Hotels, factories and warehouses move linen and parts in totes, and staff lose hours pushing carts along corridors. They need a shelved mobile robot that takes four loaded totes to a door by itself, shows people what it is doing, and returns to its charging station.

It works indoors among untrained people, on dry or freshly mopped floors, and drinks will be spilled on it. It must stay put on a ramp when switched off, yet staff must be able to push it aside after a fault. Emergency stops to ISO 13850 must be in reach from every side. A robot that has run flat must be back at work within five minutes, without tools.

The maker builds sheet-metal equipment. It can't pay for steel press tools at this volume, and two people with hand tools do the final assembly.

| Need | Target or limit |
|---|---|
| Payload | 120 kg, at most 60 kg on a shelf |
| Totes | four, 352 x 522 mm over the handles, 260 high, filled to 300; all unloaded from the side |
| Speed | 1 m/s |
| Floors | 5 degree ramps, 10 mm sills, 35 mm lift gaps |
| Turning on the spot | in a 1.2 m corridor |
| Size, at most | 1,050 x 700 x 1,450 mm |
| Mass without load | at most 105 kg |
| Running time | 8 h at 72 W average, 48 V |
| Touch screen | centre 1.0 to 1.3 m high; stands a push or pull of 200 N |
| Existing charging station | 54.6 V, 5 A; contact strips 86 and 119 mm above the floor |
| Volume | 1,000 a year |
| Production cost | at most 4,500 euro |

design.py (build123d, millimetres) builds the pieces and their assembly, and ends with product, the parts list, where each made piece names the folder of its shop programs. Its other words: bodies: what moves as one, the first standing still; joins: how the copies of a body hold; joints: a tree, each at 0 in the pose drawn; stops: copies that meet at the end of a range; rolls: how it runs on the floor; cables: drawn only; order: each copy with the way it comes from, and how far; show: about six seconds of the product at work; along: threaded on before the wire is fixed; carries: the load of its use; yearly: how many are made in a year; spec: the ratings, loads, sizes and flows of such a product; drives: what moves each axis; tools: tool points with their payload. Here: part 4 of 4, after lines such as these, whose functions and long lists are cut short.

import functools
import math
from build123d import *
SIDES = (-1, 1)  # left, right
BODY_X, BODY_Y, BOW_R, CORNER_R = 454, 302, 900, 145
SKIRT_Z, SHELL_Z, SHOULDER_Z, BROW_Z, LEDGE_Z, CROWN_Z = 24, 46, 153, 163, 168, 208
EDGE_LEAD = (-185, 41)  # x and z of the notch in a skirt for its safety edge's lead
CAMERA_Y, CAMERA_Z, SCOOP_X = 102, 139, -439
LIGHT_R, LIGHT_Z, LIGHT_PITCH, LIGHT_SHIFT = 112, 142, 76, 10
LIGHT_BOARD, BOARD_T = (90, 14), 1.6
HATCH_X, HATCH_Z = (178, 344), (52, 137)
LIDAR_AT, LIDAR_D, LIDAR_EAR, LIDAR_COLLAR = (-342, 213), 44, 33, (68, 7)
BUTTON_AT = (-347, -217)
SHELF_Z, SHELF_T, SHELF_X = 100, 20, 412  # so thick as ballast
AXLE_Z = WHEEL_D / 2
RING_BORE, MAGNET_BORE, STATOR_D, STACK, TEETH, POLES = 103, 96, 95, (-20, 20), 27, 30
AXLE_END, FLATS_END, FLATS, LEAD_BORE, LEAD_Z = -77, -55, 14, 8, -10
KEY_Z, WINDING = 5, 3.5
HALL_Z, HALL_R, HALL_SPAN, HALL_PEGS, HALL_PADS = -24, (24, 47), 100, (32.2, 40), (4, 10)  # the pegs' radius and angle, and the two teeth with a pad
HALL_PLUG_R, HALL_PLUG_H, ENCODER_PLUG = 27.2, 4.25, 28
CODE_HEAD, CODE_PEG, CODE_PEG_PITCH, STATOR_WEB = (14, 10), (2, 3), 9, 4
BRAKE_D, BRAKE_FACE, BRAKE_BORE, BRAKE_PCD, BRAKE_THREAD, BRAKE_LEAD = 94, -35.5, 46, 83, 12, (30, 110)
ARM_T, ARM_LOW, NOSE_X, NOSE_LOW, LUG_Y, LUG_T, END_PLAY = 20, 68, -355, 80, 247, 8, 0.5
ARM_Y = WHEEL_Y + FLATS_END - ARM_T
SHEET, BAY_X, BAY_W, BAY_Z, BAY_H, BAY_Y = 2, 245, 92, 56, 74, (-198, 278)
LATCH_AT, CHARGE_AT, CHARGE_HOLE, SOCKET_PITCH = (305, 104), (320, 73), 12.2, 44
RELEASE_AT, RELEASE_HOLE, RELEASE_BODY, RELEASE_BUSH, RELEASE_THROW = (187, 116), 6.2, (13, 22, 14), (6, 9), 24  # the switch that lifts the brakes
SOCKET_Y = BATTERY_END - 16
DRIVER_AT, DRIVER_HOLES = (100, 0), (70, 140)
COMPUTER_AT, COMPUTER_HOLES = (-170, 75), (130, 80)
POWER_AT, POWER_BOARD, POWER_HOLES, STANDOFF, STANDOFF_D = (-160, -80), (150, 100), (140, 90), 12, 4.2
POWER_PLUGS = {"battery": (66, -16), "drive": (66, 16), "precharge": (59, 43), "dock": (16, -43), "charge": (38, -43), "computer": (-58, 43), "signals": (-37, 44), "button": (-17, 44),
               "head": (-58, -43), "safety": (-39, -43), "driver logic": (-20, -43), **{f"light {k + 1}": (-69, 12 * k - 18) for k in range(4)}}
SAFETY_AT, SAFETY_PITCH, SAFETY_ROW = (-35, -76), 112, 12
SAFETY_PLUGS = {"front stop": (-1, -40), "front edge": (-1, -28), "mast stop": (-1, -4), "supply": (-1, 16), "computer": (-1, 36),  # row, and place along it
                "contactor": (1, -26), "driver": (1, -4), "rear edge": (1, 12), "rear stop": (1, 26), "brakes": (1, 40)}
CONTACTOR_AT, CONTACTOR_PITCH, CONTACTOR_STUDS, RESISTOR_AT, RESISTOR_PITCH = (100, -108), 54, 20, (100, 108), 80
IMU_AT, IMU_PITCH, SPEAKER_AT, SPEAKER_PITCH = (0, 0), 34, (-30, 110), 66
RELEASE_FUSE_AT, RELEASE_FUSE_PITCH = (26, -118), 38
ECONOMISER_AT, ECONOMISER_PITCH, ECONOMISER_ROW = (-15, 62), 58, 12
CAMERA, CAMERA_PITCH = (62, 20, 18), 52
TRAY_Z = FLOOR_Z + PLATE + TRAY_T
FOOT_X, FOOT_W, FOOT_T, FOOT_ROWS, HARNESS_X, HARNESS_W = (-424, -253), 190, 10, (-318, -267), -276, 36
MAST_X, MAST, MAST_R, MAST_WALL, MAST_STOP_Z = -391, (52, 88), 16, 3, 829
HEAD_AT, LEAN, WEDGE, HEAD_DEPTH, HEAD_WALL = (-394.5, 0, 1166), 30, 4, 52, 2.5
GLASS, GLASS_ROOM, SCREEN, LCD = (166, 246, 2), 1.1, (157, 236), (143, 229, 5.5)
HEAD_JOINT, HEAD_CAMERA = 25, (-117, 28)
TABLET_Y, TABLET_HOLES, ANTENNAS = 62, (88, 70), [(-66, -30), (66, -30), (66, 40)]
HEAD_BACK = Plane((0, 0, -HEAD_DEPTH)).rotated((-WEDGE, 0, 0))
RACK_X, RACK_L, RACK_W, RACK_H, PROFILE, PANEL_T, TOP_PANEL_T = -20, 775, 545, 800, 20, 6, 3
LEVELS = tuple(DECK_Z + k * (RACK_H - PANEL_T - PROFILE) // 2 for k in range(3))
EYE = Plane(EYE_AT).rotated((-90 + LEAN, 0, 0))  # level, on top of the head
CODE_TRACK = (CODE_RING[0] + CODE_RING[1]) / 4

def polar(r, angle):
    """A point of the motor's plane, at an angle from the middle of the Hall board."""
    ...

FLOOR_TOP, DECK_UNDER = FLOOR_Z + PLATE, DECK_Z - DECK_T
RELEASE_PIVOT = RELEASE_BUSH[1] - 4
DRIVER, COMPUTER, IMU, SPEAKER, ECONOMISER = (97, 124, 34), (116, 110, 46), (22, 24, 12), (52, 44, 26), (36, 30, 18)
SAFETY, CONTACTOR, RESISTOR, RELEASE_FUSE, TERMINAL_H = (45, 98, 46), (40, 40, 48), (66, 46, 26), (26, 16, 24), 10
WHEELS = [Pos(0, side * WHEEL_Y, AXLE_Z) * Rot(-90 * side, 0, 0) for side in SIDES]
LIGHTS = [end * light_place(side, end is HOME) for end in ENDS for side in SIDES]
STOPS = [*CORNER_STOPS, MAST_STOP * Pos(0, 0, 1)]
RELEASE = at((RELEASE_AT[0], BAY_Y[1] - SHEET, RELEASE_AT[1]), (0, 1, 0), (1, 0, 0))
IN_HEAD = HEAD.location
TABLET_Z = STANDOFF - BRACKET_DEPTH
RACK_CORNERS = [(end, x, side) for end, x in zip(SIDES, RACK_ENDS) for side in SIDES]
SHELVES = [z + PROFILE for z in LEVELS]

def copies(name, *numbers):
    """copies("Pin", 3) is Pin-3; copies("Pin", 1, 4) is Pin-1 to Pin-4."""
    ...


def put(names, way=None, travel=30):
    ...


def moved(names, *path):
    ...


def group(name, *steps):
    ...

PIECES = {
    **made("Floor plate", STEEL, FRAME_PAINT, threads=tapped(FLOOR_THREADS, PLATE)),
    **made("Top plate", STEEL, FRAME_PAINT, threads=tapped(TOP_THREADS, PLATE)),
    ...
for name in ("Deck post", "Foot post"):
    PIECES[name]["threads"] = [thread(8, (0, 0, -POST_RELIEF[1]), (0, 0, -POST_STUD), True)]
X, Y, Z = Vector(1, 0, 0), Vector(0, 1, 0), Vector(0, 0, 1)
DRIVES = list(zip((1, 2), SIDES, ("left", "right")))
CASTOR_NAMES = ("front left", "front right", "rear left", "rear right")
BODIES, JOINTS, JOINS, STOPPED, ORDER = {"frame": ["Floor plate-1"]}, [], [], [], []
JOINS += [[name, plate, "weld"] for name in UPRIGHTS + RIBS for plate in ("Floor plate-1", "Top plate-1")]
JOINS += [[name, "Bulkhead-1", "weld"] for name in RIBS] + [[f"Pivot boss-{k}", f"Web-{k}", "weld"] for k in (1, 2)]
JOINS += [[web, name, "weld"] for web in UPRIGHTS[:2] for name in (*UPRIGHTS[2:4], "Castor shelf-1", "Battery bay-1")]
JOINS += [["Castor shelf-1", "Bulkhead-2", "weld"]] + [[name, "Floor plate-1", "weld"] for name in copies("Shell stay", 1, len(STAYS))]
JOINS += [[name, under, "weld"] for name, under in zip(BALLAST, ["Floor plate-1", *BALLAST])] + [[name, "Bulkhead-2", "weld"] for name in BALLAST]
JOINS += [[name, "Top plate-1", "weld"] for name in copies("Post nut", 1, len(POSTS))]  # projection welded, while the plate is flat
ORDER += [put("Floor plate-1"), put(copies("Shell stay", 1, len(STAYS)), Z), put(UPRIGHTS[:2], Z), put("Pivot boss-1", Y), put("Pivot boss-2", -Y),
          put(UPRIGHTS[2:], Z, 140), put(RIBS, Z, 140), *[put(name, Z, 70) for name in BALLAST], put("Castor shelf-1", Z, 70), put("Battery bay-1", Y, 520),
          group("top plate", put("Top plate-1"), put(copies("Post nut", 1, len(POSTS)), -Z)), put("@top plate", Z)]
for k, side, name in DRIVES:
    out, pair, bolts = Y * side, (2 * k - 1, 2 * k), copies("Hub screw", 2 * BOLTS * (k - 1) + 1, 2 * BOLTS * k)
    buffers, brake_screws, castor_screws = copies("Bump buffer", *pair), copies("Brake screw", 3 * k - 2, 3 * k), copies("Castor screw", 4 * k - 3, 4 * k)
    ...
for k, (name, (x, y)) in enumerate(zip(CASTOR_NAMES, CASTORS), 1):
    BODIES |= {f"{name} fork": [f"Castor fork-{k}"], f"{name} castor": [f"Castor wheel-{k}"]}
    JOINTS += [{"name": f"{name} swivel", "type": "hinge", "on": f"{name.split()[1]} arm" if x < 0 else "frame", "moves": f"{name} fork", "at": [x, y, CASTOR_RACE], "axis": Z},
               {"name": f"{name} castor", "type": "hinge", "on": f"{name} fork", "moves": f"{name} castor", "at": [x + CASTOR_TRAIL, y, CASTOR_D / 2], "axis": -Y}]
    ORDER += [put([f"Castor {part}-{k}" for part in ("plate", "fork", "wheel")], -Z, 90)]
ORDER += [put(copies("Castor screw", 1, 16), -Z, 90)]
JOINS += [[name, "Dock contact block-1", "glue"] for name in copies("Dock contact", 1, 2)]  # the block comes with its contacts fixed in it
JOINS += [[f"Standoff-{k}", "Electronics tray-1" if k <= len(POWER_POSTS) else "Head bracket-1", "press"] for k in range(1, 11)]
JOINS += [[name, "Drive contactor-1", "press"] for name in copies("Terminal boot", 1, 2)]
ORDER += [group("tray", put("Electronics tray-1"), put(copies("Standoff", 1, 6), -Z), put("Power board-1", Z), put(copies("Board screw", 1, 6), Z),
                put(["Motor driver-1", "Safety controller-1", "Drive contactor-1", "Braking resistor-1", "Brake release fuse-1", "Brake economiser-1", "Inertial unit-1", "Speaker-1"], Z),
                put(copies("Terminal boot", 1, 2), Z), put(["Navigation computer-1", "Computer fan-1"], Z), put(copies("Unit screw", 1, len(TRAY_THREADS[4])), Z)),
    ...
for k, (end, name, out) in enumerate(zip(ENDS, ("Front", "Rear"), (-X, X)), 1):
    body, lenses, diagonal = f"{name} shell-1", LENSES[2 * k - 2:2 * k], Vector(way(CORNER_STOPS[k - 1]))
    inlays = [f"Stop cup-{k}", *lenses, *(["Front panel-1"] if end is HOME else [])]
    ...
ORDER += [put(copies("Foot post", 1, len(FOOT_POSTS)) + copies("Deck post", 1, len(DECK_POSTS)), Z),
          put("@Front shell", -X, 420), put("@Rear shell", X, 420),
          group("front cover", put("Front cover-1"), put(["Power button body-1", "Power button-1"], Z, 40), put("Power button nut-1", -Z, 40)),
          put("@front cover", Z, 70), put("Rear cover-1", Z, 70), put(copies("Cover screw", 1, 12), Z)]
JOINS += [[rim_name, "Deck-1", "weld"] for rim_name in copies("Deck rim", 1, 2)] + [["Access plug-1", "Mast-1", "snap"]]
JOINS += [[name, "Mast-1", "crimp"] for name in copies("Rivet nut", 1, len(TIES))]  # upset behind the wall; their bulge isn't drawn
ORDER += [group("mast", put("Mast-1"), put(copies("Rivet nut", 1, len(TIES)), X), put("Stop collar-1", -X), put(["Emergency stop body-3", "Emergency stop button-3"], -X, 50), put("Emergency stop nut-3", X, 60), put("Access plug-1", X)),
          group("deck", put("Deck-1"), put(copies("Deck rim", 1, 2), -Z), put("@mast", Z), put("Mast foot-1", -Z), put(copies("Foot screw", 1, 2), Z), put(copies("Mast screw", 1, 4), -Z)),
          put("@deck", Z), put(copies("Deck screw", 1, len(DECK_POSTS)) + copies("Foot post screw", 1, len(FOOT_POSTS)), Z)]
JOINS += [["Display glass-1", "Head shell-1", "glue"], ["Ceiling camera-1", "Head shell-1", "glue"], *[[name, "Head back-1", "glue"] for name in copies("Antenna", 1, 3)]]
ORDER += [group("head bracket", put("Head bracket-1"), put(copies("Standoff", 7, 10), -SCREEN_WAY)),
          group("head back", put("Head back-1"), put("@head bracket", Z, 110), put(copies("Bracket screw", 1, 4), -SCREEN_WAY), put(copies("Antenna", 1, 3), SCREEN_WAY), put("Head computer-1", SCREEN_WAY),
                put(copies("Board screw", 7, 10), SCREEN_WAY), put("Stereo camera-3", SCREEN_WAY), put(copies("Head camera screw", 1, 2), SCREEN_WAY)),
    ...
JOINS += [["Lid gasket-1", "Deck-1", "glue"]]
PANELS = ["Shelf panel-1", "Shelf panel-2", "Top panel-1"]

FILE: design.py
def links(levels, numbers):
    """Of a level's connectors, 0 to 3 lie flat and 4 to 7 stand in the posts."""
    return [f"Corner connector-{8 * level + j + 1}" for level in levels for j in numbers]


def grubs(leg, levels, numbers):
    return [f"Connector screw-{2 * (8 * level + j) + 1 + leg}" for level in levels for j in numbers]


EVERY = range(len(LEVELS))
for j, (end, _, _) in enumerate(RACK_CORNERS):
    ORDER += [group(f"post {j}", put(f"Rack post-{j + 1}"), *[put(links([level], [4 + j]), Z, 830) for level in EVERY], put(grubs(1, EVERY, [4 + j]), X * -end))]
for level, panel_name in enumerate(PANELS):
    sides, dowels = copies("Side rail", 2 * level + 1, 2 * level + 2), copies("Rail dowel", 4 * level + 1, 4 * level + 4)
    crosses = [f"Mast rail-{level}", f"Cross rail-{level}"] if level else copies("Foot rail", 1, 2)
    for j, end in enumerate(SIDES):
        ORDER += [group(f"cross rail {level}{j}", put(crosses[j]), put(links([level], [2 * j]), -Y), put(links([level], [2 * j + 1]), Y), put(grubs(0, [level], [2 * j, 2 * j + 1]), X * -end))]
    ORDER += [group(f"level {level}", put(sides[0]), put(f"@cross rail {level}0", -X, 90), put(f"@cross rail {level}1", X, 90), put(grubs(1, [level], [0, 2]), Y),
                    put(sides[1], X, 760), put(grubs(1, [level], [1, 3]), -Y), put(dowels[:2], -X), put(dowels[2:], X))]
    if level:
        ORDER += [put(f"@level {level}", X, 800), put(grubs(0, [level], [4, 5]), -Z), put(copies("Tie spacer", 2 * level - 1, 2 * level), Z),
                  moved(copies("Tie screw", 2 * level - 1, 2 * level), X * 200, Z * 450), moved(panel_name, Z * 5, X * 800)]
    else:
        ORDER += [put("@level 0", Z), put(copies("Rack screw", 1, 4), Z), put("@post 0", -X, 40), put("@post 1", -X, 40), put(grubs(0, [0], [4, 5]), Z)]
    JOINS += [[dowel_name, sides[j % 2], "press"] for j, dowel_name in enumerate(dowels)] + [[panel_name, rail_name, "glue" if level else "rests"] for rail_name in sides + crosses]
# The lowest panel tilts up and comes out at the side, for the service lid under it.
ORDER += [put("@post 2", X, 40), put("@post 3", X, 40), put(grubs(0, [0], [6, 7]), Z), put(grubs(0, [1, 2], [6, 7]), -Z),
          {**moved(PANELS[0], X * 30, Z * 5, Y * -600), "turn": {"at": [RACK_X - RACK_L / 2, 0, SHELVES[0] + PANEL_T + 40], "axis": -Y, "angle": 26}}]

JOINS += [[name, "Battery hatch-1", "glue"] for name in copies("Hatch magnet", 1, 2)]
ORDER += [group("hatch", put("Battery hatch-1"), put(copies("Hatch magnet", 1, 2), -Y)), put("@hatch", Y, 40)]
for k in range(1, 5):
    JOINS += [[f"Tote-{k}", PANELS[k > 2], "rests"], [f"Linen pack-{k}", f"Tote-{k}", "rests"]]
    ORDER += [group(f"tote {k}", put(f"Tote-{k}"), put(f"Linen pack-{k}", Z, 270)), moved(f"@tote {k}", X * -60, Y * -600) if k % 2 else put(f"@tote {k}", -Y, 600)]

BODIES |= {"hatch": ["Battery hatch-1", *copies("Hatch magnet", 1, 2)], "latch": ["Battery latch-1"], "battery": ["Battery-1"], "release lever": ["Brake release lever-1"]}
JOINTS += [
    {"name": "hatch", "type": "slide", "on": "frame", "moves": "hatch", "at": [sum(HATCH_X) / 2, BODY_Y, sum(HATCH_Z) / 2], "axis": Y, "range": [0, 420], "loose": True},
    {"name": "latch", "type": "hinge", "on": "frame", "moves": "latch", "at": [LATCH_AT[0], BAY_Y[1], LATCH_AT[1]], "axis": Y, "range": [0, 90], "holds_by": ["Latch wave washer-1", "Battery latch-1"]},
    {"name": "battery", "type": "slide", "on": "frame", "moves": "battery", "at": [BAY_X, BAY_Y[1], BAY_Z + SHEET], "axis": Y, "range": [0, 380], "comes_out": True, "after": {"latch": 90}},
    {"name": "brake release", "type": "hinge", "on": "frame", "moves": "release lever", "at": (RELEASE * Pos(0, 0, RELEASE_PIVOT)).position, "axis": -Z, "range": [0, RELEASE_THROW],
     "holds_by": ["Brake release switch-1", "Brake release lever-1"]},
]
STOPPED += [{"joint": "latch", "at": angle, "between": ["Battery latch-1", "Latch stop screw-1"]} for angle in (0, 90)]


def cable(d, finish, corners, body="frame", moving=0):
    """A cable along straight runs with bends of three diameters where there is room. Its last `moving` corners lie on body."""
    points = [Vector(p) for p in corners]
    ways = [(b - a).normalized() for a, b in zip(points, points[1:])]
    stations = [(0, points[0], ways[0])]
    for k in range(1, len(points) - 1):
        reach = 3.3 * d * math.tan(math.radians(ways[k - 1].get_angle(ways[k]) / 2))
        room = min((points[j + 1] - points[j]).length * (0.95 if j in (0, len(ways) - 1) else 0.49) for j in (k - 1, k))
        reach = min(max(reach, 2 * d), room)
        stations += [(k, points[k] - ways[k - 1] * reach, ways[k - 1]), (k, points[k] + ways[k] * reach, ways[k])]
    stations.append((len(points) - 1, points[-1], ways[-1]))
    return {"d": d, "finish": finish, "through": [[body if k >= len(points) - moving else "frame", [round(v, 2) for v in p], [round(v, 3) for v in w]] for k, p, w in stations]}


def from_plug(name, z):
    """Straight up from a plug of the power board, to the height z."""
    x, y = (a + b for a, b in zip(POWER_AT, POWER_PLUGS[name]))
    return [(x, y, FLOOR_TOP + STANDOFF + BOARD_T + PLUG_H), (x, y, z)]


def from_port(end, y, z, out=26):
    """Out of a socket in the front (end -1) or rear (end 1) face of the navigation computer, and up to the height z."""
    x, y, low = COMPUTER_AT[0] + end * COMPUTER[0] / 2, COMPUTER_AT[1] + y, TRAY_Z + 20
    return [(x, y, low), (x + end * out, y, low), (x + end * out, y, z)]


def from_terminal(y, z, dx=0, dy=0):
    x = DRIVER_AT[0] - DRIVER[0] / 2 - 6 + dx
    return [(x, y + dy, TRAY_Z + 22), (x, y + dy, z)]


def from_safety(name, z):
    row, y = SAFETY_PLUGS[name]
    x, y = SAFETY_AT[0] + row * SAFETY_ROW, SAFETY_AT[1] + y
    return [(x, y, TRAY_Z + SAFETY[2] + TERMINAL_H), (x, y, z)]


def from_economiser(row, z):
    """Up from the brake economiser's inputs (row -1) or its outputs (row 1)."""
    x, y = ECONOMISER_AT[0] + row * ECONOMISER_ROW, ECONOMISER_AT[1]
    return [(x, y, TRAY_Z + ECONOMISER[2] + TERMINAL_H), (x, y, z)]


def from_stud(end, z, dy=0):
    """Up from the contactor's battery side (end -1) or its load side (end 1)."""
    x, y = CONTACTOR_AT[0] + end * CONTACTOR_STUDS / 2, CONTACTOR_AT[1] + dy
    return [(x, y, TRAY_Z + CONTACTOR[2] + TERMINAL_H), (x, y, z)]


def from_release(row, z):
    """Out of one of the four rows of the release switch's terminals, through the web's rear window, and up to the height z."""
    (x, high), y, step = RELEASE_AT, BAY_Y[1] - SHEET - RELEASE_BODY[2], 5.5 * (row - 1.5)
    low, lane = 78 + step, 126 + 8 * row
    return [(x, y, high + step), (x, y - 16 + step, high + step), (x - 4, 222 + step, low), (lane, 212, low), (lane, 165, low), (lane - 4, 140, z)]


def world(place, *points):
    return [(place * Pos(point)).position for point in points]


# Supply rails
#   48 V battery (54.6 V full), 25 A peak: battery socket > power board (30 A fuse for 80 V, suppressors that hold 20 A under the 76 V of the converters behind them).
#     Dock and charge socket feed it through diodes, 5 A. The pack tells the navigation computer its charge, current and temperature by CAN.
#   48 V drive, 20 A peak: power board > drive contactor > motor driver, 2 x 15 A. A switched resistor on the board charges the driver before the contactor closes.
#     What the pack won't take in braking goes into the braking resistor, from 57 V.
#   48 V release, 1 A: battery socket > a fuse of its own, 2 A > brake release switch. It passes no board.
#   24 V, 3 A: converter on the power board > safety controller with brakes and contactor, the driver's logic (which keeps the odometry through a stop), head computer.
#   12 V, 3 A: converter on the power board > navigation computer with its fan, lights. The power button starts both converters.
#   5 V: the computers' USB sockets > lidars, cameras, inertial unit, display. The motor driver feeds Hall boards and encoders.
# Loads and inputs
#   Left and right motor: three phase wires and one sensor cable from the driver, through the hollow axle, where silicone seals them in.
#   Left and right brake: an output of the safety controller each, through the economiser and the release switch. They close without supply, and hold 24 N m against the 15.9 of the laden robot on 5 degrees.
#     Their coils are plain ones: the economiser lifts each with 24 V and then holds it with 9.3 V. The two cores of the release switch's fourth pole are looped past it.
#   Brake release, behind the battery hatch: three poles take both coils off the economiser and put them in series on the release rail, 21 to 27 V each, so that the robot can be
#     pushed with its stop buttons pressed, switched off, or with its main fuse, boards and computers dead. The fourth pole tells the controller, which keeps the drive off. A flat pack is swapped.
#   Three stop buttons (two contacts each) and two safety edges: inputs of the safety controller. A pressed button, a pressed edge or a broken lead takes the driver's
#     torque off, opens the contactor, whose mirror contact is checked, and closes the brakes. All stays so until it is reset at the touch screen.
#     After that reset the robot may creep away from an edge that is still pressed. A live lead in the charge socket keeps the drive off.
#   The navigation computer reads the volts of battery, drive and dock on the power board.
#   Four lights: switched by side on the power board. Speaker: the navigation computer. Head: 24 V and Ethernet through the mast.
# On the power board no plug fits a socket of another voltage: XT60 and XT30 (one male and one female of each) and Mini-Fit carry 48 V, Micro-Fit 24 V, VH and XH 12 V, and PH the button.
# Each cable ends in a keyed plug and is tied to the chassis; plugs, ties and service loops aren't drawn
PLUG_H, LANE, OVER_PAD = 9, 141, 127
POWER_LEAD, SIGNAL_LEAD, DATA_LEAD = "#c0281e rubber", "black rubber", "#2a5caa rubber"
CABLES = [
    cable(7, POWER_LEAD, [*from_plug("battery", LANE + 5), (150, -155, LANE + 5), (BAY_X, -155, LANE + 5), (BAY_X, -155, 78), (BAY_X, SOCKET_Y - 16, 78)]),
    cable(3, DATA_LEAD, [*from_port(1, 18, LANE - 3), (180, -135, LANE - 3), (BAY_X - 18, -135, LANE - 3), (BAY_X - 18, -135, 104), (BAY_X - 18, SOCKET_Y - 16, 104)]),
    cable(7, POWER_LEAD, [*from_plug("drive", 132), *from_stud(-1, 132)[::-1]]),
    cable(7, POWER_LEAD, [*from_stud(1, 122, 2), *from_terminal(-15, 122, dy=-5)[::-1]]),
    cable(2.5, POWER_LEAD, [*from_plug("precharge", 114), *from_stud(1, 114, -4)[::-1]]),
    cable(4, POWER_LEAD, [*from_terminal(-15, 90, dy=7), (RESISTOR_AT[0], 66, 90), (RESISTOR_AT[0] + 50, 72, 90), (RESISTOR_AT[0] + 50, RESISTOR_AT[1] - 12, 90),
                          (RESISTOR_AT[0] + 50, RESISTOR_AT[1] - 12, TRAY_Z + 12), (RESISTOR_AT[0] + RESISTOR[0] / 2, RESISTOR_AT[1] - 12, TRAY_Z + 12)]),
    cable(5, POWER_LEAD, [*from_plug("dock", 120), (130, -10, LANE), (350, -10, LANE), (380, 0, 128), (SHELF_X - 6, 0, 128)]),
    cable(4.5, POWER_LEAD, [*from_plug("charge", 112), (-70, 0, 112), (148, 150, 112), (148, 244, 112), (148, 244, 42), (CHARGE_AT[0], 244, 42), (CHARGE_AT[0], 244, CHARGE_AT[1]), (CHARGE_AT[0], BAY_Y[1] - 12, CHARGE_AT[1])]),
    cable(4, POWER_LEAD, [*from_plug("computer", 90), *from_port(-1, -45, 90, 18)[::-1]]),
    cable(4, POWER_LEAD, [*from_plug("safety", 110), *from_safety("supply", 110)[::-1]]),
    cable(2.5, POWER_LEAD, [*from_plug("driver logic", 100), (-70, -8, 100), *from_terminal(15, 100, dy=-7)[::-1]]),
    cable(4, SIGNAL_LEAD, [*from_plug("signals", 96), *from_port(1, -45, 96, 18)[::-1]]),
    cable(3, DATA_LEAD, [*from_port(1, -28, 84), *from_terminal(15, 84, dy=7)[::-1]]),
    cable(3, DATA_LEAD, [*from_port(1, -36, 106, 34), *from_safety("computer", 106)[::-1]]),
    cable(3.5, SIGNAL_LEAD, [*from_safety("driver", 108), *from_terminal(15, 108)[::-1]]),
    cable(3.5, SIGNAL_LEAD, [*from_safety("contactor", 108), (60, CONTACTOR_AT[1], 108), (60, CONTACTOR_AT[1], 70), (CONTACTOR_AT[0] - CONTACTOR[0] / 2, CONTACTOR_AT[1], 70)]),
    cable(5, SIGNAL_LEAD, [*from_safety("brakes", 130), *from_economiser(-1, 130)[::-1]]),
    cable(5, SIGNAL_LEAD, [*from_economiser(1, 130), *from_release(2, 130)[::-1]]),
    cable(4, POWER_LEAD, [(BAY_X + 18, SOCKET_Y - 16, 104), (BAY_X + 18, -172, 104), (BAY_X + 18, -172, 150), (170, -172, 150), (140, -140, 52),
                          (RELEASE_FUSE_AT[0] + 6, -140, 52), (RELEASE_FUSE_AT[0] + 6, RELEASE_FUSE_AT[1] - RELEASE_FUSE[1] / 2, 52)]),
    cable(4, POWER_LEAD, [(RELEASE_FUSE_AT[0], RELEASE_FUSE_AT[1] + RELEASE_FUSE[1] / 2, 52), (RELEASE_FUSE_AT[0], -84, 52), (160, -82, 52), (160, -60, 96), *from_release(3, 96)[::-1]]),
    cable(2.5, SIGNAL_LEAD, [*from_port(1, -12, 74), (IMU_AT[0], IMU_AT[1], 74), (IMU_AT[0], IMU_AT[1], TRAY_Z + IMU[2])]),
    cable(2.5, SIGNAL_LEAD, [from_port(1, SPEAKER_AT[1] - COMPUTER_AT[1], 0)[0], (SPEAKER_AT[0] - SPEAKER[0] / 2, SPEAKER_AT[1], TRAY_Z + 20)]),
    cable(3.5, DATA_LEAD, [*from_port(-1, 45, LANE), (-275, 150, LANE), (LIDAR_AT[0], 150, LANE), (LIDAR_AT[0], LIDAR_AT[1] - LIDAR_D / 2 - 2, LANE)]),

    cable(3.5, DATA_LEAD, [*from_port(1, 5, LANE - 4), (150, -145, LANE - 4), (-LIDAR_AT[0], -150, LANE), (-LIDAR_AT[0], LIDAR_D / 2 + 2 - LIDAR_AT[1], LANE)]),
    cable(4, DATA_LEAD, [*from_port(-1, CAMERA_Y - COMPUTER_AT[1], CAMERA_Z), (SCOOP_X + 3 + CAMERA[1], CAMERA_Y, CAMERA_Z)]),
    cable(4, DATA_LEAD, [*from_port(-1, -25, CAMERA_Z, 20), (-248, -CAMERA_Y, CAMERA_Z), (SCOOP_X + 3 + CAMERA[1], -CAMERA_Y, CAMERA_Z)]),
    cable(2.5, SIGNAL_LEAD, [*from_plug("button", 132), (-275, -150, 132), (-320, -150, 132), (BUTTON_AT[0], -185, OVER_PAD - 1), (*BUTTON_AT, OVER_PAD - 1), (*BUTTON_AT, LEDGE_Z - 34)]),
    cable(3.5, SIGNAL_LEAD, [*from_safety("front stop", 126), (-140, -160, 126), (-140, -236, 126), (-245, -236, 126), (-300, -236, 50), *world(STOPS[0], (0, -34, -28), (0, -7.5, -28))]),
    cable(3.5, SIGNAL_LEAD, [*from_safety("rear stop", 118), (136, 150, 118), (136, 226, 118), (136, 226, 43), (330, 226, 43), *world(STOPS[1], (0, -41, -28), (0, -7.5, -28))]),
    cable(2.5, SIGNAL_LEAD, [*from_safety("front edge", 120), (-124, -160, 120), (-124, -240, 120), (-150, -240, 60), (EDGE_LEAD[0], -275, EDGE_LEAD[1]), (EDGE_LEAD[0], -BODY_Y, EDGE_LEAD[1])]),
    cable(2.5, SIGNAL_LEAD, [*from_safety("rear edge", 104), (158, 150, 104), (158, 262, 104), (158, 262, EDGE_LEAD[1]), (-EDGE_LEAD[0], 275, EDGE_LEAD[1]), (-EDGE_LEAD[0], BODY_Y, EDGE_LEAD[1])]),
]
for k, place in enumerate(LIGHTS):
    tip, clear, low = world(place, (0, 0, -BOARD_T), (0, 0, -BOARD_T - 9), (0, OVER_PAD - LIGHT_Z, -BOARD_T - 9))
    end, side = math.copysign(1, tip.X), math.copysign(1, tip.Y)
    CABLES += [cable(2.5, SIGNAL_LEAD, [*from_plug(f"light {k + 1}", 146), (160 if end > 0 else -238, side * 130, 146), (end * 320, side * 130, 144), (end * 335, side * 165, low.Z), low, clear, tip])]

UNDER_DECK, MAST_LANE = DECK_UNDER - FOOT_T / 2 - 0.5, MAST_X + 1
for d, finish, start, y in ((4.5, POWER_LEAD, from_plug("head", 120) + [(-240, -20, 120)], -11), (4.5, DATA_LEAD, from_port(-1, -5, 120, 14) + [(-242, 20, 120)], 11), (3.5, SIGNAL_LEAD, from_safety("mast stop", 116) + [(-200, 0, 116)], 0)):
    rise = [*start, (HARNESS_X - 7, y, start[-1][2] + 35), (HARNESS_X - 7, y, UNDER_DECK), (MAST_LANE, y, UNDER_DECK)]
    socket = (-y, TABLET_Y - 39, TABLET_Z + 5)
    knee = (MAST_LANE - HEAD_AT[0] + socket[2] * math.cos(math.radians(LEAN))) / math.sin(math.radians(LEAN))
    CABLES += [cable(d, finish, rise + (world(IN_HEAD, (-y, knee, socket[2]), socket) if y else [(MAST_LANE, 0, MAST_STOP_Z - 7.5)]))]
CABLES += [
    cable(1, "#c8962e plastic", world(IN_HEAD, (0, TABLET_Y + 34, TABLET_Z + 9), (0, TABLET_Y + 34, -GLASS[2] - LCD[2]))),
    cable(3, SIGNAL_LEAD, world(IN_HEAD, (26, TABLET_Y - 39, TABLET_Z + 5), (26, -5, TABLET_Z + 5), (0, -70, -19), (0, HEAD_CAMERA[0] + CAMERA[1] / 2, -19))),
    cable(2.5, SIGNAL_LEAD, [*world(IN_HEAD, (22, TABLET_Y + 39, TABLET_Z + 5), (22, TABLET_Y + 52, TABLET_Z + 5)), *world(IN_HEAD * EYE.location, (22, 0, -17), (11, 0, -17))]),
    *[cable(1.2, SIGNAL_LEAD, [*world(IN_HEAD, (math.copysign(33, x), TABLET_Y + math.copysign(34, y), TABLET_Z + 6), (x, TABLET_Y + math.copysign(34, y), TABLET_Z + 6)),
                               *world(IN_HEAD * HEAD_BACK.location, (x, y, 12), (x, y, 1))]) for x, y in ANTENNAS],
]
for k, side, name in DRIVES:
    place, arm_body, ring_z, socket_z = WHEELS[k - 1], f"{name} arm", STACK[0] - WINDING + 1, HALL_Z + HALL_PLUG_H
    leads = [(2.2, "#2a5caa rubber", -2.3, 0.6), (2.2, "#f2b705 rubber", 0, 2.3), (2.2, "#2e9e4f rubber", 2.3, 0.6), (2.6, SIGNAL_LEAD, 0, -1.5)]
    for j, (d, finish, u, v) in enumerate(leads):
        slack = [*from_terminal(side * 44, 128, u, side * 3 * v), (22 + u, side * 100, 128 + v), (u, side * 140, AXLE_Z - side * v)]
        bore_z, angle = LEAD_Z - v / 2, 90 - 14 * j
        through = [(u, v, AXLE_END - 12), (u * 0.9, v, bore_z)]
        phase = [(u * 0.9, 19, bore_z), *[polar(r, angle) + Vector(0, 0, ring_z) for r in (26, 34.5)]]
        tail = phase if j < 3 else [(0, HALL_PLUG_R, bore_z), (0, HALL_PLUG_R, socket_z)]
        CABLES += [cable(d, finish, slack + world(place, *through, *tail), arm_body, len(through) + len(tail))]
    loop = world(place, (CODE_HEAD[0] / 2, -CODE_TRACK, 11), (20, -11.5, 11), (20, -11.5, -7), (24, 6, -7), *[polar(HALL_PLUG_R, -ENCODER_PLUG) + Vector(0, 0, z) for z in (-7, socket_z)])
    CABLES += [cable(1.5, SIGNAL_LEAD, loop, arm_body, len(loop))]
    x, z = BRAKE_LEAD
    CABLES += [cable(3, SIGNAL_LEAD, [*from_release(k - 1, 124), (x, side * 140, 124), (x, side * 165, z), (x, side * (ARM_Y + ARM_T), z)], arm_body, 1)]


def swivels(angle):
    return {f"{name} swivel": angle for name in CASTOR_NAMES}


product = {
    "name": "Heavy-load courier mobile robot with a two-level rack",
    "yearly": 1000,
    "pieces": PIECES,
    "bodies": BODIES,
    "joins": JOINS,
    "joints": JOINTS,
    "stops": STOPPED,
    "drives": [{"joint": f"{name} wheel", "by": [f"Motor stator-{k}", f"Motor magnet ring-{k}"], "rated": 12, "peak": 25, "speed": 700, "brake": True} for k, _, name in DRIVES],
    "tools": [{"on": "Shelf panel-1", "at": [0, 0, SHELVES[0] + PANEL_T], "payload_kg": 120}],
    "rolls": {"along": -X, "wheels": [[f"{name} wheel", f"Tyre-{k}"] for k, _, name in DRIVES] + [[f"{name} castor", f"Castor wheel-{k}"] for k, name in enumerate(CASTOR_NAMES, 1)]},
    "carries": [{"on": [name], "newtons": 590} for name in PANELS[:2]],
    "cables": CABLES,
    "order": ORDER,
    "show": [{"move": {"roll": 900}, "seconds": 2.2}, {"light": True, "seconds": 0.8}, {"move": {"roll": 780, **swivels(180)}, "seconds": 0.8},
             {"move": {"roll": -120}, "seconds": 1.8}, {"move": {"roll": 0, **swivels(0)}, "seconds": 0.8}],
    "spec": {"size": [925, 620, 1282], "grams": 104000, "volts": 48, "watts": 72, "run_hours": 8},
}
